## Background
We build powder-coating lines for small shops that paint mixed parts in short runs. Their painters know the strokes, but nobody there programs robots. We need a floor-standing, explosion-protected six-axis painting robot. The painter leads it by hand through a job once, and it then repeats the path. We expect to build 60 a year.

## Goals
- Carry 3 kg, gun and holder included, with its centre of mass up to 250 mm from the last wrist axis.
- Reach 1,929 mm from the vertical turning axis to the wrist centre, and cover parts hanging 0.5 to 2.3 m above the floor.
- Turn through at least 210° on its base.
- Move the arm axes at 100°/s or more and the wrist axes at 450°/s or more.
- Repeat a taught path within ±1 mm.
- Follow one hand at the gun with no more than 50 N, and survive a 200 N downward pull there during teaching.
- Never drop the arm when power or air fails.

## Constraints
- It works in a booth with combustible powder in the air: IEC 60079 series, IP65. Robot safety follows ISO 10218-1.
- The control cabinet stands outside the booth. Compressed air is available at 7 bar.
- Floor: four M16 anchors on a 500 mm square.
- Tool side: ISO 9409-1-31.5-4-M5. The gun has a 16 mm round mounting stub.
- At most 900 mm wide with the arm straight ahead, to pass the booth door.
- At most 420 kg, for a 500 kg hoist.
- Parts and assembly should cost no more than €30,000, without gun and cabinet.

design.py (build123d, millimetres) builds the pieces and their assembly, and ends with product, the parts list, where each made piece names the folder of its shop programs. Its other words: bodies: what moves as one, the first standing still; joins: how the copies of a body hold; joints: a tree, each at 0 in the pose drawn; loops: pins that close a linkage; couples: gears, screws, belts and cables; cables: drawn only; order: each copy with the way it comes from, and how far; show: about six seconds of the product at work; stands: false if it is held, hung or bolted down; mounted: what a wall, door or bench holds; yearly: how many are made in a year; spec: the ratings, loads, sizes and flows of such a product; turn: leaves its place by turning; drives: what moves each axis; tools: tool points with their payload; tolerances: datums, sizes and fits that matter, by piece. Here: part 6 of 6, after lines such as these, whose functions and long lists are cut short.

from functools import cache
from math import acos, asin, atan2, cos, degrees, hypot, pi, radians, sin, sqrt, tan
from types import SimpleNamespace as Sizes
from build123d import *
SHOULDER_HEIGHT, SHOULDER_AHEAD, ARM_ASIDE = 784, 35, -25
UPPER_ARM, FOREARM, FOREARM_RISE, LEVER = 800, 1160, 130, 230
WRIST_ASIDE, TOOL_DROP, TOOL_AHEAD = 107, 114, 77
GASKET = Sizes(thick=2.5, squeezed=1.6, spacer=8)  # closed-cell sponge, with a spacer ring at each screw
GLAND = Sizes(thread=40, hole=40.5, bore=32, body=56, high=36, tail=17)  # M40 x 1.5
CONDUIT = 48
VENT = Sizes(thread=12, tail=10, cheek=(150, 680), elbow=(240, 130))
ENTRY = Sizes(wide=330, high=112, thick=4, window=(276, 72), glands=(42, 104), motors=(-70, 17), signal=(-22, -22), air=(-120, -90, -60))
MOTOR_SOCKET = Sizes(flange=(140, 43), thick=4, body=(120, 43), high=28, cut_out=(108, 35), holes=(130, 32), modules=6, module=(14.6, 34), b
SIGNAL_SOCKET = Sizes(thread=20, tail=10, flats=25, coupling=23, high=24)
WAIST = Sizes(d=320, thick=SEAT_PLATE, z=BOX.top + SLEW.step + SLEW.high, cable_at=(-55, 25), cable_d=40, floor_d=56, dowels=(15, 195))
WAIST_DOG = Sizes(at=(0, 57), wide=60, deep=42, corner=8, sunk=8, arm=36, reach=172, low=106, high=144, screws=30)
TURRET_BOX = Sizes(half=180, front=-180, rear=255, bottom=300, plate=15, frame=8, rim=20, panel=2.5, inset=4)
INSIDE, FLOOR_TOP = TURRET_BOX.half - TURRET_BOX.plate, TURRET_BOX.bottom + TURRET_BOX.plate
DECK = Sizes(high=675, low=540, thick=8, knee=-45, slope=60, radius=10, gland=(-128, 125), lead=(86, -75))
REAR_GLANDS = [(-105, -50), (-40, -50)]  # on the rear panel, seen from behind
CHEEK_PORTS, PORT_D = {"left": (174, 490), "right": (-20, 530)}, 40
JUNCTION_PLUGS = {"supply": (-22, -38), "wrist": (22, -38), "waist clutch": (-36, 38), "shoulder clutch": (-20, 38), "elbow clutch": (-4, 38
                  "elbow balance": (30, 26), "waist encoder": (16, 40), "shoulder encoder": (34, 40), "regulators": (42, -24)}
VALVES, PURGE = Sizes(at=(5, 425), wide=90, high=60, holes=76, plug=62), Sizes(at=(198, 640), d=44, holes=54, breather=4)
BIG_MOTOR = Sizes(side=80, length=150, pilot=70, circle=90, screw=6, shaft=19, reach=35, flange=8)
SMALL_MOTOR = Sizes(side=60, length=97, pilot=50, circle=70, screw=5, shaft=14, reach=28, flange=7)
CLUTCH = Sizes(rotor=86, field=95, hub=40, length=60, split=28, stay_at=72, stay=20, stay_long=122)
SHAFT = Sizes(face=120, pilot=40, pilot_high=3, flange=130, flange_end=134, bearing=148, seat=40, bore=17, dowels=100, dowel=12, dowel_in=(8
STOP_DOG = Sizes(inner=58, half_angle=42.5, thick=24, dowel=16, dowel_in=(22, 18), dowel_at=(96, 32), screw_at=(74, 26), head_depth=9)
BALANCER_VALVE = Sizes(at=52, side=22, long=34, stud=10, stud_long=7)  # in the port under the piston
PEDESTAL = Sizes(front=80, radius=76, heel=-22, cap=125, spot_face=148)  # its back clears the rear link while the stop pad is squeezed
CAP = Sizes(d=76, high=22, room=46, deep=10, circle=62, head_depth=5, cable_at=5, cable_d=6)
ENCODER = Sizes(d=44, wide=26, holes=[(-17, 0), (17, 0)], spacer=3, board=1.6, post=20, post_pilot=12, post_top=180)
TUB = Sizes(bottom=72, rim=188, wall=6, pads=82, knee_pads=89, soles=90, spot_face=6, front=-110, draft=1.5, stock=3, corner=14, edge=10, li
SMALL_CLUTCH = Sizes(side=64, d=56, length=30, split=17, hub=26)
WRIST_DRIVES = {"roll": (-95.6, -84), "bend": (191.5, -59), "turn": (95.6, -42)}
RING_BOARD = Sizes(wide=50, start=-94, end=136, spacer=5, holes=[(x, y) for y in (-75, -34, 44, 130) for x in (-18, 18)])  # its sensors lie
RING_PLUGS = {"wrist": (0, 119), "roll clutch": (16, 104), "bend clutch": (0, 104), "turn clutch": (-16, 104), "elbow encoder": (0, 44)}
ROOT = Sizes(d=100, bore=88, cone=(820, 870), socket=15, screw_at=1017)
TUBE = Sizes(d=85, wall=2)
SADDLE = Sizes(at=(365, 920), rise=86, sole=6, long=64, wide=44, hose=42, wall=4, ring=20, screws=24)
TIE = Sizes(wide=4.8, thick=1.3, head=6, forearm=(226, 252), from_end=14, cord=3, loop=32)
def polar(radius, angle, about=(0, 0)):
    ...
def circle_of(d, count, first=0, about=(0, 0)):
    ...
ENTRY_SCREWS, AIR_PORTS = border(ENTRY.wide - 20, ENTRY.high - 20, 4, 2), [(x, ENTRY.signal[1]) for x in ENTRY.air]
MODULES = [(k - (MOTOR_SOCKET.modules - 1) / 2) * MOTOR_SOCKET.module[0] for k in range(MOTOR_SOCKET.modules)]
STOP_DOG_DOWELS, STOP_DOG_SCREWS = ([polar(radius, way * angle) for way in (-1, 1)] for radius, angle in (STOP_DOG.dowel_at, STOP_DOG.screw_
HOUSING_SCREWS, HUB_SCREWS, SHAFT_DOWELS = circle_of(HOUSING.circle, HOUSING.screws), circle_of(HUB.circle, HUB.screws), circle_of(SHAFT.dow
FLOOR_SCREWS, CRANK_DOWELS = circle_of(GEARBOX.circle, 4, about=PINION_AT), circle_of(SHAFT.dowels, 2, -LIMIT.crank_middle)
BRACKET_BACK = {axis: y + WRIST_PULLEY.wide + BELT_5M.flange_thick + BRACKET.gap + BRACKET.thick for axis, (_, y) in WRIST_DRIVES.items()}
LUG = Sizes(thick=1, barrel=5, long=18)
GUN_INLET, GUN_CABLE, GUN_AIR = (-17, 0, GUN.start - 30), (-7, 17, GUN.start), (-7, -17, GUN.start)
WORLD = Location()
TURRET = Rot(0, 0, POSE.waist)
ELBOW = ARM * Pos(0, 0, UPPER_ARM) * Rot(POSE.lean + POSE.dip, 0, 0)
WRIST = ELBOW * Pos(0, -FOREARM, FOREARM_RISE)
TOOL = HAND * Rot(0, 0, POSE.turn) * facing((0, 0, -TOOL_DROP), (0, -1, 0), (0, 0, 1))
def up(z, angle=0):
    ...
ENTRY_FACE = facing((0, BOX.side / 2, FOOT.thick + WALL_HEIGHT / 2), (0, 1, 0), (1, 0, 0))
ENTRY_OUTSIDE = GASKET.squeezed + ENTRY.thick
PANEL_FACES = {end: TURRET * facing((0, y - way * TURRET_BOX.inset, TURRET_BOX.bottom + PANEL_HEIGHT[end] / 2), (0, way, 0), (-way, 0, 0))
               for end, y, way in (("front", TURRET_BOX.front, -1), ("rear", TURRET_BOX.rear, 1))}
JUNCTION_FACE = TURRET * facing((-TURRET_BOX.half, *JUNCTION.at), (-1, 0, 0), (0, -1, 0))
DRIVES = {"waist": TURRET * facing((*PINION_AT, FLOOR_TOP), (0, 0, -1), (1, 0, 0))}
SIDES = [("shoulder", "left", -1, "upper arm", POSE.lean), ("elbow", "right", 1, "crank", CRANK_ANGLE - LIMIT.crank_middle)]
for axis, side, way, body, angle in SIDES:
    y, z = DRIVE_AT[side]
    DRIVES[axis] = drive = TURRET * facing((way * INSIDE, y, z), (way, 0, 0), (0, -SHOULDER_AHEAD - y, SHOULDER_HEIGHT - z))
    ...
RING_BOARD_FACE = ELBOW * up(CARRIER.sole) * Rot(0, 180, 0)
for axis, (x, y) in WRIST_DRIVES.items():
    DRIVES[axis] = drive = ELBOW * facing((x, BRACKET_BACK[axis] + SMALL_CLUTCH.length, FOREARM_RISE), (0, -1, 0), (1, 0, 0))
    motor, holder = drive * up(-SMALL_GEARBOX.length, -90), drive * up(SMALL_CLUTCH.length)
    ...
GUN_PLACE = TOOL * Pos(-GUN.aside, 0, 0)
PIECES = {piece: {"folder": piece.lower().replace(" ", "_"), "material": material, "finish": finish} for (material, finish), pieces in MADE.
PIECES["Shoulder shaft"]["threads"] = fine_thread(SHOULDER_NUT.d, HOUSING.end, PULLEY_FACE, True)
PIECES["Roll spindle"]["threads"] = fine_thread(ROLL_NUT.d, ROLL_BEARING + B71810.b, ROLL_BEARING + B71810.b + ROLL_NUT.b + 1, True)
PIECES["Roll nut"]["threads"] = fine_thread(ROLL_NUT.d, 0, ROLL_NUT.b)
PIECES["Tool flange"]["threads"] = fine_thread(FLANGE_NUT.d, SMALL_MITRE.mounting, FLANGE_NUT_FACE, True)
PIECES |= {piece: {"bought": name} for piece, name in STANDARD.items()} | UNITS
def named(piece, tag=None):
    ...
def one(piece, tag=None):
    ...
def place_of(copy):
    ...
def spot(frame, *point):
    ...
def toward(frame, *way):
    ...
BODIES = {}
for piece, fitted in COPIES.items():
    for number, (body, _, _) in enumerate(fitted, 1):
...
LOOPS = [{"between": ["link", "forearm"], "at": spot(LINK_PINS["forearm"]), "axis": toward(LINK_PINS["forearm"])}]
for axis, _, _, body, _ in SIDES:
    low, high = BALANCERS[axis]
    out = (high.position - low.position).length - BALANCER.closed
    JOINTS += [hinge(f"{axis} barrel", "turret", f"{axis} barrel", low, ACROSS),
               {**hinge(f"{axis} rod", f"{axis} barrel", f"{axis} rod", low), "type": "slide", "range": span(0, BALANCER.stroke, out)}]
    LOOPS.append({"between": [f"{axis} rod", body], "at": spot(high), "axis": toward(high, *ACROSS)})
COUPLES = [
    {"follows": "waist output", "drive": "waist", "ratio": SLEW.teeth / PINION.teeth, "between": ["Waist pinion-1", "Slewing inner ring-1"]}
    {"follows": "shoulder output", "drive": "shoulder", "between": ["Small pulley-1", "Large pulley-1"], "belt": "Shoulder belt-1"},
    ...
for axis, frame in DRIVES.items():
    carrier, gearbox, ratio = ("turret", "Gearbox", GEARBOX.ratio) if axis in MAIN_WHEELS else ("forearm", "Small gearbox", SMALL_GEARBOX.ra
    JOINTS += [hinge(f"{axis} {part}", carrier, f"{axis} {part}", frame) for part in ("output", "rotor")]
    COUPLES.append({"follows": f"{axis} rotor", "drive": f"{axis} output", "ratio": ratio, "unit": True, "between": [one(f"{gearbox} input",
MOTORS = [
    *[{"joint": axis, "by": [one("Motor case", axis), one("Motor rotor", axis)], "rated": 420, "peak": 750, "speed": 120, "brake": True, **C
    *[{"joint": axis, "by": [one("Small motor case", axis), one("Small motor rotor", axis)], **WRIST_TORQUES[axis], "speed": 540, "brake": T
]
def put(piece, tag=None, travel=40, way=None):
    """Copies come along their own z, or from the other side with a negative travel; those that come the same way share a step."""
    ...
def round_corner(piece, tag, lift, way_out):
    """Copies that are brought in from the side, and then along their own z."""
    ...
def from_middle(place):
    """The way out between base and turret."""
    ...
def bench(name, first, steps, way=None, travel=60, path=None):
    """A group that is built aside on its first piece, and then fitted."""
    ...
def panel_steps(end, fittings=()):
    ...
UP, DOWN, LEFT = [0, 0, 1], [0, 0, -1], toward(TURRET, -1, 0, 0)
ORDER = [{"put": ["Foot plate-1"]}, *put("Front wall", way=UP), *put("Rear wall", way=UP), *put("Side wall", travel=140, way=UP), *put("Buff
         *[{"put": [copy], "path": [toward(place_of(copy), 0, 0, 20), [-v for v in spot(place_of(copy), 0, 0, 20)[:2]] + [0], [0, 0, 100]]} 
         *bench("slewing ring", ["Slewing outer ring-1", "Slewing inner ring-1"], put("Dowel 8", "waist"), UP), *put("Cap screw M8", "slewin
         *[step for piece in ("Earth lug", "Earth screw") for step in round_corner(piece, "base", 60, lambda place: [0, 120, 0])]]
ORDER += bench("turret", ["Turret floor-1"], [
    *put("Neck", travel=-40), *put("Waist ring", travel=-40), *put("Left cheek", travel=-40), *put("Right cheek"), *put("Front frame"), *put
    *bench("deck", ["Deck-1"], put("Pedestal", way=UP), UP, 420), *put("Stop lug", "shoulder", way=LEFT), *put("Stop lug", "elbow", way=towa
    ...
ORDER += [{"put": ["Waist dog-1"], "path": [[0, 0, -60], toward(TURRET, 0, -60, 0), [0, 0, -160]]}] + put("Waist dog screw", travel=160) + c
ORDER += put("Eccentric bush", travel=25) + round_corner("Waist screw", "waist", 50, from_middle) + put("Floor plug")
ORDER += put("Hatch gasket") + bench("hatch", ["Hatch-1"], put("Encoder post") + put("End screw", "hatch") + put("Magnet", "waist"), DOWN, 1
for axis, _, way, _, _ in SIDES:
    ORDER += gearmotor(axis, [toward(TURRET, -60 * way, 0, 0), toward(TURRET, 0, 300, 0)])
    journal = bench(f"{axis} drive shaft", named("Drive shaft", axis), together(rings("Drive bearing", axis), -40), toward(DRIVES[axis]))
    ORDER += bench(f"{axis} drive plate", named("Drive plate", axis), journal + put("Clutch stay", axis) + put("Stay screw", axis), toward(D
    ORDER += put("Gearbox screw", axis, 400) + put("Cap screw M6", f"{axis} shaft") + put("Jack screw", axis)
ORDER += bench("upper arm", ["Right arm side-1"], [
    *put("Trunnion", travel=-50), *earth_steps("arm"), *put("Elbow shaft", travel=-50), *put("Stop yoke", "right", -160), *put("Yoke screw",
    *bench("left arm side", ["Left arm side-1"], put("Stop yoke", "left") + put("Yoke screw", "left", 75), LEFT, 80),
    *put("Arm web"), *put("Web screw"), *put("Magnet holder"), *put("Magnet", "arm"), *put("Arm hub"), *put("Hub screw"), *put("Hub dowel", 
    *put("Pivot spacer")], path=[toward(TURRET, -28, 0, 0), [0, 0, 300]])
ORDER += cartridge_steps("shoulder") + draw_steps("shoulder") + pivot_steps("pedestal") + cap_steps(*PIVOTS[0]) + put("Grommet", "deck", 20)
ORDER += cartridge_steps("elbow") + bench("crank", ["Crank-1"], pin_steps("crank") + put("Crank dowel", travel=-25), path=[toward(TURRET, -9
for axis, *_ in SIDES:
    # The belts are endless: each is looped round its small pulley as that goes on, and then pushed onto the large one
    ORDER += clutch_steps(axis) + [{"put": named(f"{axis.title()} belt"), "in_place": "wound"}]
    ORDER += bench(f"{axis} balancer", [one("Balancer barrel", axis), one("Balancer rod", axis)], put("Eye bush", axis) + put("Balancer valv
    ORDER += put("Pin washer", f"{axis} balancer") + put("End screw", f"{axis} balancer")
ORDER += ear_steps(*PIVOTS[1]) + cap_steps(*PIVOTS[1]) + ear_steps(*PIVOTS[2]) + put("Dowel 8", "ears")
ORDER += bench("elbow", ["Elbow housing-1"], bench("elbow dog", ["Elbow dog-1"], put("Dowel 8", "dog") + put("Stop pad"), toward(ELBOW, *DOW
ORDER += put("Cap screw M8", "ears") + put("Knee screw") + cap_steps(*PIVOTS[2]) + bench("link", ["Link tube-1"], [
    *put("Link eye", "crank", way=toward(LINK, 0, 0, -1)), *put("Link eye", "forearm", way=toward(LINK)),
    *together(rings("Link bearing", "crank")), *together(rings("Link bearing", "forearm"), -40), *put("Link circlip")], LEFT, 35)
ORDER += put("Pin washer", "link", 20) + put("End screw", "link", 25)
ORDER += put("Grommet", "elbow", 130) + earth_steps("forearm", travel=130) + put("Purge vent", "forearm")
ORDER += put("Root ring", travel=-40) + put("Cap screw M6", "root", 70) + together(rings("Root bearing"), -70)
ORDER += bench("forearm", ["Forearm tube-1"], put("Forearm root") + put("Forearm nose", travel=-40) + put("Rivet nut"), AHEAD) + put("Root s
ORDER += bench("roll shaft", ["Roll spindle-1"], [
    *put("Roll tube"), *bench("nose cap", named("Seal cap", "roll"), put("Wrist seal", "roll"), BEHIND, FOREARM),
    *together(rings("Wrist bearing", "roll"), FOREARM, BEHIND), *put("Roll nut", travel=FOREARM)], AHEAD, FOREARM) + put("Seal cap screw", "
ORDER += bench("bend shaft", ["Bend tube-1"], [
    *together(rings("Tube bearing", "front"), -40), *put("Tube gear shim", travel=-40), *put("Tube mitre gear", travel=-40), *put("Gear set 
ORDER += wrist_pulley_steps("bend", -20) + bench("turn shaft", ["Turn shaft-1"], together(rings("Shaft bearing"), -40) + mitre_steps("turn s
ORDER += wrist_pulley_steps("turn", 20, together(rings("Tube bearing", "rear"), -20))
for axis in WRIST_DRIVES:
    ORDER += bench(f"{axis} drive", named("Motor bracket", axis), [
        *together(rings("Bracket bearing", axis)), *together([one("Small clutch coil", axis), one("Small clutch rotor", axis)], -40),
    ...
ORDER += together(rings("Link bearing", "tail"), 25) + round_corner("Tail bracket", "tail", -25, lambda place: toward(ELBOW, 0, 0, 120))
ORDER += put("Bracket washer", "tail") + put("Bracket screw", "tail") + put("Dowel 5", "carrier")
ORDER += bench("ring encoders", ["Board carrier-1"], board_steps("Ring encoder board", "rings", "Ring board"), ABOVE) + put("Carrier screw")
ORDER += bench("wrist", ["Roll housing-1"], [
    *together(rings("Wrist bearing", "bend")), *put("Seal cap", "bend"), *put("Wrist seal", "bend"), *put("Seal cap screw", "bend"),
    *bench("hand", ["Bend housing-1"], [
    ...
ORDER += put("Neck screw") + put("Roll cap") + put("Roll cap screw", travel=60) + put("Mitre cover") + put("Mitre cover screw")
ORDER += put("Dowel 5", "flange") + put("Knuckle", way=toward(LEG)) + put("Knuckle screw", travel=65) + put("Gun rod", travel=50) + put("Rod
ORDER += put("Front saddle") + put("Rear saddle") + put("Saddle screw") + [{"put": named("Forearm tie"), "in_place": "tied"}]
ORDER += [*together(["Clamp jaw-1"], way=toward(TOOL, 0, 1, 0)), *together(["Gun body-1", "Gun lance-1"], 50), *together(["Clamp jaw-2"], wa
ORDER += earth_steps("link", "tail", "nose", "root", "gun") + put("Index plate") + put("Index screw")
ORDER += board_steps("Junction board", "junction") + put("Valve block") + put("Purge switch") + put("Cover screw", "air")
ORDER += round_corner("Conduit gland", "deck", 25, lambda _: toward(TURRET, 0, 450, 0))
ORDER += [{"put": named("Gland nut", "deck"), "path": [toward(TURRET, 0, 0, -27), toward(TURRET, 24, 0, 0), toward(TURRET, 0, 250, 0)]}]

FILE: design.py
ORDER += put("Conduit gland", "elbow", 25) + put("Gland nut", "elbow", 120) + put("Elbow gasket") + put("Gasket spacer", "lid") + put("Elbow lid") + put("Lid screw")
ORDER += panel_steps("front") + panel_steps("rear", put("Conduit gland", "rear") + put("Gland nut", "rear"))
ORDER += panel_steps("entry", put("Conduit gland", "entry") + put("Gland nut", "entry") + put("Panel socket") + put("Socket nut")
                     + put("Air fitting") + put("Purge vent", "base") + put("Purge socket") + put("Air fitting nut") + put("Motor socket") + put("Socket screw"))

for axis, side, *_ in SIDES:
    outward = toward(DRIVES[axis])
    ORDER += put("Cover gasket", axis, 220, outward) + put("Gasket spacer", axis)
    ORDER += bench(f"{side} cover", named("Cover flange", axis), put(f"{side.title()} cover band", way=outward), outward, 220)
    ORDER += put("Cover screw", axis) + bench(f"{side} lid", named(f"{side.title()} cover lid"), [{"put": named("Lid seal", axis), "in_place": "wound"}], outward)
    ORDER += put("Cover lid screw", axis, 20)
ORDER += round_corner("Anchor washer", None, 20, from_middle) + round_corner("Anchor bolt", None, 70, from_middle)


# ================================================================ cables and hoses
BLACK, SERVO_CABLE, SIGNAL_CABLE, SAFE_CABLE = "black rubber", "#e07818 rubber", "grey rubber", "#80c0f0 rubber"
AIR_LINE, EARTH_WIRE = "#3a80d8 plastic", "#a8c820 plastic"


def lead(d, finish, body, frame, corners, last_body=None):
    """A lead that is tied down: straight between its corners, which are rounded to four diameters where there is room."""
    points = [(frame * Pos(*corner)).position for corner in corners]
    runs = [b - a for a, b in zip(points, points[1:])]
    room = [run.length * (0.98 if k in (0, len(runs) - 1) else 0.49) for k, run in enumerate(runs)]
    stations = [(points[0], runs[0])]
    for k, (corner, come, go) in enumerate(zip(points[1:], runs, runs[1:])):
        back = min(4 * d * tan(radians(come.get_angle(go)) / 2), room[k], room[k + 1])
        stations += [(corner - come.normalized() * back, come), (corner + go.normalized() * back, go)]
    through = [[body, tuple(point), tuple(way.normalized())] for point, way in stations]
    return {"d": d, "finish": finish, "through": [*through, [last_body or body, tuple(points[-1]), tuple(runs[-1].normalized())]]}


def station(body, frame, point, way=None):
    return body, Vector(spot(frame, *point)), way and Vector(toward(frame, *way))


def hose(d, finish, stations):
    """A hose that hangs free; where nothing holds its direction, it follows its neighbours."""
    points = [point for _, point, _ in stations]
    ways = [way or (points[k + 1] - points[k]).normalized() + (points[k] - points[k - 1]).normalized() for k, (_, _, way) in enumerate(stations)]
    return {"d": d, "finish": finish, "through": [[body, tuple(point), tuple(way.normalized())] for (body, point, _), way in zip(stations, ways)]}


def unbroken(first, *rest):
    """One cable from end to end: a lead, then by turns a conduit that it runs in and the next lead."""
    return {**first, "through": first["through"] + [point for k, part in enumerate(rest) for point in (part["through"] if k % 2 else part["through"][1:-1])]}


def seen_from(frame, place, *points):
    return [spot(frame.inverse() * place, *point) for point in points]


def motor_plug(frame, piece, m, axis, side, run):
    """The last two corners of a cable that enters the side of a motor's plug."""
    return seen_from(frame, place_of(one(piece, axis)), *[(-m.side / 2 - 8, side * y, 21 - m.length) for y in (12 + run, 12)])


def from_earth(tag, frame, side, run):
    """The first two corners of one of the two wires in an earth terminal."""
    return seen_from(frame, place_of(one("Earth lug", tag)), *[(LUG.long + x, side * LUG.barrel / 2, LUG.barrel / 2) for x in (0, run)])


def at_earth(tag, body, side, way):
    """Where a free earth wire leaves its terminal (1) or enters it (-1)."""
    return station(body, place_of(one("Earth lug", tag)), (LUG.long, side * LUG.barrel / 2, LUG.barrel / 2), (way, 0, 0))


def from_plug(plug, rise=50):
    return seen_from(TURRET, JUNCTION_FACE, *[(*JUNCTION_PLUGS[plug], z) for z in (ENCODER.spacer + ENCODER.board, rise)])


def through_port(slot, *corners):
    """From under the left cover through the cheek, and on; each lead keeps its own slot in the ports."""
    u, v = circle_of(26, 10)[slot]
    return [(x + u, y + u, z + v) for x, y, z in ((-230 - u, *CHEEK_PORTS["left"]), (-100, *CHEEK_PORTS["left"]), *corners)]


# Outside: two conduits loop from the base to the turret, one hangs from the elbow, and the gun's lines ride on the forearm.
ENTRY_MOUTH, REAR_MOUTH, DECK_MOUTH = ENTRY_OUTSIDE + GLAND.high, GASKET.squeezed + TURRET_BOX.panel + GLAND.high, DECK.low + GLAND.high
BASE_LOOPS = [[(135, 450, 55), (165, 610, 45), (188, 745, 105), (196, 790, 215), (195, 738, 335), (190, 600, 385)],
              [(80, 450, 75), (108, 610, 76), (130, 722, 128), (142, 772, 245), (145, 720, 360), (142, 590, 402)]]
SIGNAL_CONDUIT, POWER_CONDUIT = [
    hose(CONDUIT, BLACK, [station("base", ENTRY_FACE, (x, 0, ENTRY_MOUTH), UP), *[station("base", WORLD, point) for point in loop],
                          station("turret", PANEL_FACES["rear"], (*gland, REAR_MOUTH), DOWN)]) for x, loop, gland in zip(ENTRY.glands, BASE_LOOPS[::-1], REAR_GLANDS[::-1])]
# It is 1,300 long, of which the arm takes 1,190 at its full lean forward.
ELBOW_CONDUIT = hose(CONDUIT, BLACK, [
    station("turret", TURRET, (*DECK.gland, DECK_MOUTH), UP), *[station("turret", TURRET, (DECK.gland[0], y, z)) for y, z in ((180, 735), (162, 818), (100, 872))],
    *[station("upper arm", TURRET, point) for point in ((-128, -98, 940), (-128, -168, 1071), (-136, -145, 1255), (-228, -45, 1431))],
    station("forearm", ELBOW, (*TUB.gland, TUB.bottom - GLAND.high), (0.1, 0.35, 1))])
CABLES = [POWER_CONDUIT, SIGNAL_CONDUIT, ELBOW_CONDUIT]
SLEEVE = [(0, 965, 130), (0, SADDLE.at[1], ROOT.d / 2 + SADDLE.rise), (0, 750, 141), (0, 540, 132), (0, SADDLE.at[0], TUBE.d / 2 + SADDLE.rise), (22, 228, 92)]
SLEEVE_WAYS = [(0, -1, 0.15), None, None, None, (0, -1, 0), (0.3, -0.8, -0.5)]
CABLES.append(hose(SADDLE.hose, BLACK, [station("forearm", WRIST, point, way) for point, way in zip(SLEEVE, SLEEVE_WAYS)]))
WRIST_LOOP = [("forearm", (72, 128, 35)), ("roll", (102, 138, -78)), ("bend", (125, 150, -175)), ("tool", (140, 85, -212))]
BESIDE_SLEEVE = [(20, 950, 128), (20, 790, 74), (20, 620, 66), (20, 400, 108), (24, 260, 52)]


def cord(body, place, d):
    return hose(TIE.cord, "#e08850 plastic", [station(body, place * up(0, angle), ((d + TIE.cord) / 2, 0, 0), (0, 1, 0)) for angle in range(0, 361, 60)])


def along_forearm(aside, way=SLEEVE):
    return [station(body, WRIST, (x + aside, y, z)) for body, (x, y, z) in [("forearm", point) for point in way] + WRIST_LOOP]


CABLES += [cord("forearm", WRIST * Plane(SLEEVE[k], z_dir=SLEEVE_WAYS[k]).location * up(way * TIE.from_end), SADDLE.hose) for k, way in ((0, 1), (4, 1), (5, -1))]
CABLES.append(cord("roll", WRIST * Pos(WRIST_LOOP[1][1]), TIE.loop))
# Powder, high voltage and rinsing air
for d, finish, aside, way, inlet in ((12, "#b4b6bc rubber", -6, SLEEVE, GUN_INLET), (7, BLACK, 5, SLEEVE, GUN_CABLE), (6, "white rubber", 12, BESIDE_SLEEVE, GUN_AIR)):
    CABLES.append(hose(d, finish, [station("forearm", ELBOW, (aside, 175, TUB.rim + GASKET.squeezed + TUB.lid + d / 2), (0, -1, 0)), station("forearm", ELBOW, (aside, -40, 232)),
                                   *along_forearm(aside, way), station("tool", GUN_PLACE, inlet, UP)]))
# Earth wires bridge the bearings of upper arm and rear link, the anodised root ring, and the whole wrist
EARTH_BOW = Sizes(aside=-38, apart=4, z=708)  # the two under the arm bow sideways, which gives them the slack for its full lean
CABLES += [hose(3, BLACK, stations) for stations in (
    *[[at_earth("deck", "turret", side, 1), station("turret", TURRET, (EARTH_BOW.aside, -SHOULDER_AHEAD - side * EARTH_BOW.apart / 2, EARTH_BOW.z), UP),
       at_earth("arm", "upper arm", side, -1)] for side in (-1, 1)],
    [at_earth("tail", "forearm", 1, 1), station("forearm", ELBOW, (0, 205, 35), DOWN), station("link", ELBOW, (15, 160, -15)), at_earth("link", "link", 1, -1)],
    [at_earth("nose", "forearm", 1, 1), station("forearm", ELBOW, (-72, -135, 158), (0, -1, 0)), at_earth("root", "forearm", 1, -1)],
    [at_earth("root", "forearm", -1, 1), station("forearm", WRIST, (-24, 1020, 85), UP), *along_forearm(-15),
     station("tool", TOOL, (-30, -42, 160)), at_earth("gun", "tool", 1, -1)])]

# Inside. Each cable keeps its own place in the glands.
(POWER_X, REAR_Y, REAR_Z), (SIGNAL_X, _, _) = seen_from(TURRET, PANEL_FACES["rear"], *[(*gland, REAR_MOUTH) for gland in REAR_GLANDS])
POWER_SLOTS = dict(zip(("shoulder", "elbow", "waist", "roll", "bend", "turn"), circle_of(12.4, 3, 30) + circle_of(22, 3, 90)))
ELBOW_SLOTS = dict(zip(("turn", "bend", "roll", "purge", "earth", "signal"), circle_of(18, 6, 30)))
ACROSS_TURRET = [(-100, 10, 514), (90, 10, 514), (130, *CHEEK_PORTS["right"]), (205, *CHEEK_PORTS["right"])]
DOWN_NECK = [(-100, CHEEK_PORTS["left"][0], 352), (*WAIST_DOG.at, 352), (*WAIST_DOG.at, 270), (*WAIST.cable_at, 240)]
INSIDE_SOCKET, INSIDE_VENT = ENTRY_OUTSIDE - MOTOR_SOCKET.behind, ENTRY_OUTSIDE - VENT.tail
# Each power module takes a main motor and a wrist motor; their brake and encoder pairs branch off to their own modules
MOTOR_POLES = dict(zip(POWER_SLOTS, [(ENTRY.motors[0] + x, ENTRY.motors[1] + way * MOTOR_SOCKET.module[1] / 4) for way in (-1, 1) for x in MODULES[3:]]))
EARTH_POLE = (ENTRY.motors[0] + MODULES[-1] + 12, ENTRY.motors[1])


def in_base(d, finish, start, end, deep, ducks=False):
    """A lead from the panel's upper row ducks under the waist dog's sweep."""
    x, y, z = start
    first = [start, (x, y, z - 8), (x, 0, z - 42)] if ducks else [start]
    return lead(d, finish, "base", ENTRY_FACE, [*first, (*first[-1][:2], -deep), (*end[:2], -deep), end])


def in_turret(d, finish, corners, last_body=None):
    return lead(d, finish, "turret", TURRET, corners, last_body)


def in_elbow(d, finish, corners):
    return lead(d, finish, "forearm", ELBOW, corners)


def from_rear(x, rise, y):
    return [(x, REAR_Y, REAR_Z + rise), (x, y, REAR_Z + rise)]


def to_deck(slot, level):
    return [(DECK.gland[0] + ELBOW_SLOTS[slot][0], DECK.gland[1] + ELBOW_SLOTS[slot][1], z) for z in (level, DECK_MOUTH)]


def from_elbow_gland(slot, level):
    return [(TUB.gland[0] + ELBOW_SLOTS[slot][0], TUB.gland[1] + ELBOW_SLOTS[slot][1], z) for z in (TUB.bottom - GLAND.high, level)]


def from_ring_board(plug, drop, aside, level, ahead=0):
    """Down from a plug, and up again beside the carrier."""
    (x, y, z), = seen_from(ELBOW, RING_BOARD_FACE, (*RING_PLUGS[plug], RING_BOARD.spacer + ENCODER.board))
    return [(x, y, z), (x, y, z - drop), (aside, y - ahead, z - drop), (aside, y - ahead, level)]


def to_main_motor(axis, x, rise):
    if axis == "shoulder":
        return from_rear(x, rise, 160) + seen_from(TURRET, place_of(one("Motor case", axis)), (-48, 0, -184), (-48, 0, 6 - BIG_MOTOR.length))
    (_, y, z), _ = plug = motor_plug(TURRET, "Motor case", BIG_MOTOR, axis, 1 if axis == "elbow" else -1, 48)
    return from_rear(x, rise, y) + [(x, y, z)] * (axis == "waist") + plug


def to_coil(axis, angle):
    return seen_from(TURRET, place_of(one("Clutch coil", axis)), *[(*polar(CLUTCH.field / 2 + run, angle), CLUTCH.split + 14) for run in (30, 0)])


def to_encoder(frame, tag, run):
    """Straight to the plug at the edge of an encoder board."""
    return seen_from(frame, place_of(one("Encoder board", tag)), *[(0, -y, CAP.deep - ENCODER.spacer - CAP.cable_at) for y in (run, ENCODER.wide / 2)])


def to_balancer(axis, along):
    """To the valve in the port under the piston: the cylinder pushes, and its rod side breathes into the cover."""
    return seen_from(TURRET, place_of(one("Balancer valve", axis)), *[(BALANCER_VALVE.side / 2 + run, 0, along) for run in (60, 0)])


for axis, (u, v) in POWER_SLOTS.items():
    d = 10 if axis in MAIN_WHEELS else 6
    parts = [in_base(d, SERVO_CABLE, (*MOTOR_POLES[axis], INSIDE_SOCKET), (ENTRY.glands[1] + u, v, ENTRY_MOUTH), 84 + u), POWER_CONDUIT]
    if axis in MAIN_WHEELS:
        parts += [in_turret(d, SERVO_CABLE, to_main_motor(axis, POWER_X + u, v))]
    else:
        x = WRIST_DRIVES[axis][0]
        (_, y, z), _ = plug = motor_plug(ELBOW, "Small motor case", SMALL_MOTOR, axis, -1, 26)
        way = from_elbow_gland(axis, 182) + [(-160, y + 10, 182), (x - 75, y + 10, 182), *plug] if axis == "bend" else from_elbow_gland(axis, z) + [(-160, y, z), plug[1]]
        parts += [in_turret(d, SERVO_CABLE, from_rear(POWER_X + u, v, to_deck(axis, 0)[0][1]) + to_deck(axis, 335)), ELBOW_CONDUIT, in_elbow(d, SERVO_CABLE, way)]
    CABLES.append(unbroken(*parts))

TO_SWITCH = [(205, PURGE.at[0] - run, PURGE.at[1]) for run in (70, PURGE.d / 2)]
FROM_VENT = [(x, *VENT.cheek) for x in (-INSIDE - VENT.tail, -240)]
VALVE_TOP = VALVES.at[1] + VALVES.high / 2
_, (_, _, EARTH_DEEP) = from_earth("base", ENTRY_FACE, -1, 40)
CABLES += [
    unbroken(in_base(8, SIGNAL_CABLE, (*ENTRY.signal, ENTRY_OUTSIDE - SIGNAL_SOCKET.tail), (ENTRY.glands[0] - 6, 0, ENTRY_MOUTH), 96, ducks=True), SIGNAL_CONDUIT,
             in_turret(8, SIGNAL_CABLE, from_rear(SIGNAL_X - 6, 0, 200) + (from_plug("supply") + through_port(7, (-100, 205, 377)))[::-1])),
    unbroken(in_turret(7, SIGNAL_CABLE, from_plug("wrist") + through_port(6)[:1] + [(DECK.gland[0] + 8, 163.5, 482)] + to_deck("signal", 505)), ELBOW_CONDUIT,
             in_elbow(7, SIGNAL_CABLE, from_elbow_gland("signal", 178) + [(-56, 60, 178)] + from_ring_board("wrist", 50, -56, 178)[::-1])),
    unbroken(in_base(8, AIR_LINE, (*AIR_PORTS[0], INSIDE_SOCKET), (ENTRY.glands[0] + 6, 0, ENTRY_MOUTH), 106, ducks=True), SIGNAL_CONDUIT,
             in_turret(8, AIR_LINE, from_rear(SIGNAL_X + 6, 0, 200) + [(130, 110, 340), (130, CHEEK_PORTS["right"][0], 340), *ACROSS_TURRET[2:], (205, CHEEK_PORTS["right"][0], VALVE_TOP)])),
    in_turret(6, AIR_LINE, [(215, VALVES.at[0] - 18, VALVE_TOP), (215, VALVES.at[0] - 18, 505), *to_balancer("elbow", 12)], "elbow barrel"),
    in_turret(6, AIR_LINE, [(215, VALVES.at[0] - 10, VALVE_TOP), *through_port(3, *ACROSS_TURRET)[:0:-1], (-205, 170, 502), (-205, 90, 570), (-205, -75, 570),
                            *to_balancer("shoulder", 26)], "shoulder barrel"),
    # The purge loop
    in_base(3, SAFE_CABLE, (*AIR_PORTS[2], INSIDE_VENT), (*AIR_PORTS[1], INSIDE_VENT), 24),
    unbroken(in_base(3, SAFE_CABLE, (*AIR_PORTS[1], INSIDE_VENT), (ENTRY.glands[0], -11, ENTRY_MOUTH), 70, ducks=True), SIGNAL_CONDUIT,
             in_turret(3, SAFE_CABLE, from_rear(SIGNAL_X, 11, 225) + [(SIGNAL_X, 225, 520), (SIGNAL_X, 15, 520), *through_port(2, *ACROSS_TURRET)[-2:], *TO_SWITCH])),
    in_turret(3, SAFE_CABLE, FROM_VENT + through_port(4, *ACROSS_TURRET) + TO_SWITCH),
    unbroken(in_turret(3, SAFE_CABLE, FROM_VENT + through_port(5)[:1] + [(DECK.gland[0] - 8, 161, 490)] + to_deck("purge", 500)), ELBOW_CONDUIT,
             in_elbow(3, SAFE_CABLE, from_elbow_gland("purge", 185) + [(-170, 160, 185), (VENT.elbow[0], 160, 185), *[(*VENT.elbow, z) for z in (150, TUB.bottom + VENT.tail)]])),
    # The earth
    lead(4, EARTH_WIRE, "base", ENTRY_FACE, from_earth("base", ENTRY_FACE, -1, 40) + [(*EARTH_POLE, z) for z in (EARTH_DEEP, INSIDE_SOCKET)]),
    unbroken(lead(4, EARTH_WIRE, "base", ENTRY_FACE, from_earth("base", ENTRY_FACE, 1, 14) + [(ENTRY.glands[0], 13, z) for z in (EARTH_DEEP + LUG.barrel, ENTRY_MOUTH)]), SIGNAL_CONDUIT,
             in_turret(4, EARTH_WIRE, from_rear(SIGNAL_X, -11, 205) + [(SIGNAL_X, 162, 325)] + from_earth("turret", TURRET, 1, 25)[::-1])),
    unbroken(in_turret(4, EARTH_WIRE, from_earth("turret", TURRET, -1, 35) + to_deck("earth", 326)), ELBOW_CONDUIT,
             in_elbow(4, EARTH_WIRE, from_elbow_gland("earth", 135) + [(-150, 28, 135)] + from_earth("forearm", ELBOW, -1, 16)[::-1])),
    # Balance regulators, clutches, balance switches and joint encoders
    in_turret(4, SIGNAL_CABLE, from_plug("regulators") + [(x, *CHEEK_PORTS["left"]) for x in (-230, -100)] + ACROSS_TURRET[:-1]
              + [(TURRET_BOX.half + VALVES.plug, y, z) for y, z in (CHEEK_PORTS["right"], (VALVES.at[0], VALVE_TOP + 35), (VALVES.at[0], VALVE_TOP))]),
    in_turret(4, BLACK, from_plug("waist clutch") + through_port(8, *DOWN_NECK, (*WAIST.cable_at, 99)) + to_coil("waist", 50)),
    in_turret(4, BLACK, from_plug("shoulder clutch", 110) + to_coil("shoulder", 30)),
    in_turret(4, BLACK, from_plug("elbow clutch") + through_port(1, *ACROSS_TURRET, (195, 215, 550), (290, 215, 550)) + to_coil("elbow", -60)),
    in_turret(4, SIGNAL_CABLE, from_plug("shoulder balance", 28) + [(-208, -75, 570)] + to_balancer("shoulder", 12), "shoulder barrel"),
    in_turret(4, SIGNAL_CABLE, from_plug("elbow balance") + through_port(2, *ACROSS_TURRET) + to_balancer("elbow", 26), "elbow barrel"),
    in_turret(3, SIGNAL_CABLE, from_plug("waist encoder") + through_port(9, *DOWN_NECK, (*WAIST.cable_at, 183)) + to_encoder(TURRET, "waist", 24)),
]
# Between the grommets, the leads of the two bearing caps run in sleeves that also bring the purge pressure.
(PEDESTAL_MOUTH, _), (EAR_MOUTH, _) = INTO_CAPS = to_encoder(TURRET, "pedestal", PEDESTAL.cap / 2 + 2), to_encoder(ELBOW, "right ear", CAP.d / 2 + 2)
CAP_SLEEVES = [in_turret(5, BLACK, [(*DECK.lead, DECK.high + 2), (*DECK.lead, 695), (*PEDESTAL_MOUTH[:2], 702), PEDESTAL_MOUTH]),
               in_elbow(5, BLACK, [(*TUB.lead, TUB.bottom), (*TUB.lead, 56), (*EAR_MOUTH[:2], 56), EAR_MOUTH])]
CABLES += [
    *CAP_SLEEVES,
    unbroken(in_turret(3, SIGNAL_CABLE, from_plug("shoulder encoder") + through_port(0, *ACROSS_TURRET[:2]) + [(*DECK.lead, z) for z in (600, DECK.high + 2)]),
             CAP_SLEEVES[0], in_turret(3, SIGNAL_CABLE, INTO_CAPS[0])),
    unbroken(in_elbow(3, SIGNAL_CABLE, from_ring_board("elbow encoder", 30, 40, 180, 16) + [(*TUB.lead, z) for z in (180, TUB.bottom)]), CAP_SLEEVES[1], in_elbow(3, SIGNAL_CABLE, INTO_CAPS[1])),
    *[in_elbow(4, BLACK, from_ring_board(f"{axis} clutch", drop, aside, 184) + [(x, BRACKET_BACK[axis] + SMALL_CLUTCH.split, z) for z in (184, FOREARM_RISE + SMALL_CLUTCH.side / 2)])
      for (axis, (x, _)), (drop, aside) in zip(WRIST_DRIVES.items(), ((35, -51), (45, 58), (35, 51)))],
]

# Dowel holes that face each other blind are held in position; those that a reamer can pass are reamed through both pieces at assembly.
DOWEL_POSITION = 0.02
BLIND_DOWELS = {"Shoulder shaft": (SHAFT_DOWELS, SHAFT.face + SHAFT.dowel_in[0] / 2), "Arm hub": (SHAFT_DOWELS, SHAFT.face - SHAFT.dowel_in[1] / 2),
                "Crank": (CRANK_DOWELS, SHAFT.face - SHAFT.dowel_in[1] / 2), "Large pulley": (STOP_DOG_DOWELS, STOP_DOG.dowel_in[0] / 2), "Stop dog": (STOP_DOG_DOWELS, STOP_DOG.thick / 2)}
TOLERANCES = {piece: {"features": [{"at": [*point, z], "size": "H7", "position": DOWEL_POSITION} for point in points]} for piece, (points, z) in BLIND_DOWELS.items()}
TOLERANCES["together"] = [["Arm hub", "Left arm side"], ["Elbow housing", "Elbow dog"]]

product = {
    "name": "Hand-taught explosion-protected painting robot, 3 kg, 1929 mm",
    "yearly": 60,
    "pieces": PIECES,
    "bodies": BODIES,
    "joins": JOINS,
    "joints": JOINTS,
    "loops": LOOPS,
    "couples": COUPLES,
    "drives": MOTORS,
    "tolerances": TOLERANCES,
    "tools": [{"on": "Knuckle-1", "at": spot(TOOL, 0, 0, TOOL_AHEAD), "payload_kg": 3}],

    # Drives, 24 V supply, safety controller and purge controller stand in the cabinet outside the booth; their cables end at the three sockets on the base.
    # Motor socket: six servo drives, 3 x 230 V. Three 8-pole modules (400 V, 16 A) take the phases and earths of two motors each, a 12-pole module the brakes,
    #   and, beyond a blank, a screened 20-pole module the encoder pairs and their screens.
    #   Each motor has one hybrid cable (power, earth, brake pair, encoder pair) that runs unbroken from this socket to its plug:
    #   10 mm (1.5 mm2) to waist, shoulder and elbow, 5 A and 15 A peak; 6 mm (0.5 mm2) to roll, bend and turn, 1.5 A and 4.5 A peak.
    #   The six brakes take 24 V, 0.5 A and 0.3 A each from their drives' brake outputs; each motor encoder goes to its own drive.
    #   A 4 mm2 earth wire runs from this socket's leading contact to a screw of its own in base, turret and elbow housing; 2.5 mm2 wires go on to upper arm, rear link, forearm and gun rod.
    #   Two brushes earth roll and bend housing; seats of screws, clamps and bearings are left bare of paint and anodising, and the bearings have a conductive grease.
    # Signal socket, 8 mm cable to the junction board: 24 V, 0.75 A for boards, joint encoders and balance regulators, and 24 V, 5 A for the clutches, each with its fuse.
    #   Three main clutches (1.25 A each) plug into this board, and three wrist clutches (0.42 A each) into the ring encoder board, at the end of the 7 mm wrist cable.
    #   They open only if two channels agree: the cabinet's safety contactor feeds their plus, and the board's transistor switches their minus.
    #   That transistor's gate is fed through the pressure switches on both balancers, so without balance air the clutches stay closed, or close.
    #   The safety controller reads the transistor back before each release (8.8 mA at 11 V, for an IEC 61131-2 input), and the six engagement switches in series before each run.
    #   The junction board reads the waist and shoulder encoders, the ring encoder board those of elbow and wrist (3 mm leads); both answer the cabinet on RS-485.
    #   With the clutches closed, the controller maps each joint encoder against its motor's encoder, from the zero that the mastering pins and marks give.
    # The painter's handle, with trigger and enabling switch, clamps on the gun rod for teaching only and has its own cable to the cabinet
    # The stop buttons on cabinet and pendant, or letting go of the enabling switch, take the torque off all six drives and close brakes and clutches.
    # Air: 7 bar on the 8 mm line to the valve block, and on 6 mm lines to the two balancers, which carry the arm at about 5.8 and 3.6 bar.
    #   The block's two regulators take 24 V, 0.25 A and RS-485 from the junction board (4 mm lead): the pendant trims them while the arm floats, and each tool has its stored pair.
    #   The hose's pressure holds the check valve in each cylinder's port open both ways; if the hose fails, the valve shuts the air in.
    #   The purge air flows without a pause from a fixed orifice into the right cover. It passes the cheeks' ports, the neck and the elbow conduit,
    #   and leaves by the vents of base, left cover and elbow.
    #   The two encoder caps (17 cm3 each) are shut by shaft seal and sealed bearing, so their sleeves hold them at the pressure that the purge switch watches.
    # Purge socket: one intrinsically safe loop (3 mm, blue) through the flow switches of all three vents and the pressure switch.
    #   The purge controller connects the other two sockets, 24 V included, only after the loop has been closed for the purge time, and cuts them off when it opens.
    # The gun's three lines come from the powder centre.
    "cables": CABLES,
    "order": ORDER,
    "show": [
        {"move": {"waist": -25, "shoulder": 14, "elbow": 40, "bend": -32, "turn": 11}, "seconds": 1.3},
        {"move": {"waist": 40, "turn": -54}, "seconds": 1.1},
        {"move": {"shoulder": 36, "elbow": 30, "bend": -64, "roll": 25}, "seconds": 0.7},
        {"move": {"waist": -25, "turn": 11, "roll": -25}, "seconds": 1.1},
        {"move": {"waist": 10, "shoulder": 30, "elbow": 62, "roll": 90, "bend": 0, "turn": -14}, "seconds": 0.9},
        {"move": {"waist": 0, "shoulder": 0, "elbow": 0, "roll": 0, "bend": 0, "turn": 0}, "seconds": 1.2},
    ],
    "stands": False,
    "mounted": ["Foot plate-1", *named("Anchor bolt")],
    "spec": {"grams": 345000, "ip": 65, "mates": [["Tool flange-1", "PCD 31.5"], ["Foot plate-1", "holes 500"]],
             "loads": [{"on": "Knuckle-1", "newtons": 200, "way": DOWN, "at": spot(TOOL, 0, 0, TOOL_AHEAD)}],  # the painter's hand
             "flows": [{"of": "air", "bar": 7, "in": spot(place_of("Air fitting-1"), 0, 0, 18), "out": spot(place_of("Air fitting-1"), 0, 0, -12), "bore": 6}]},
}
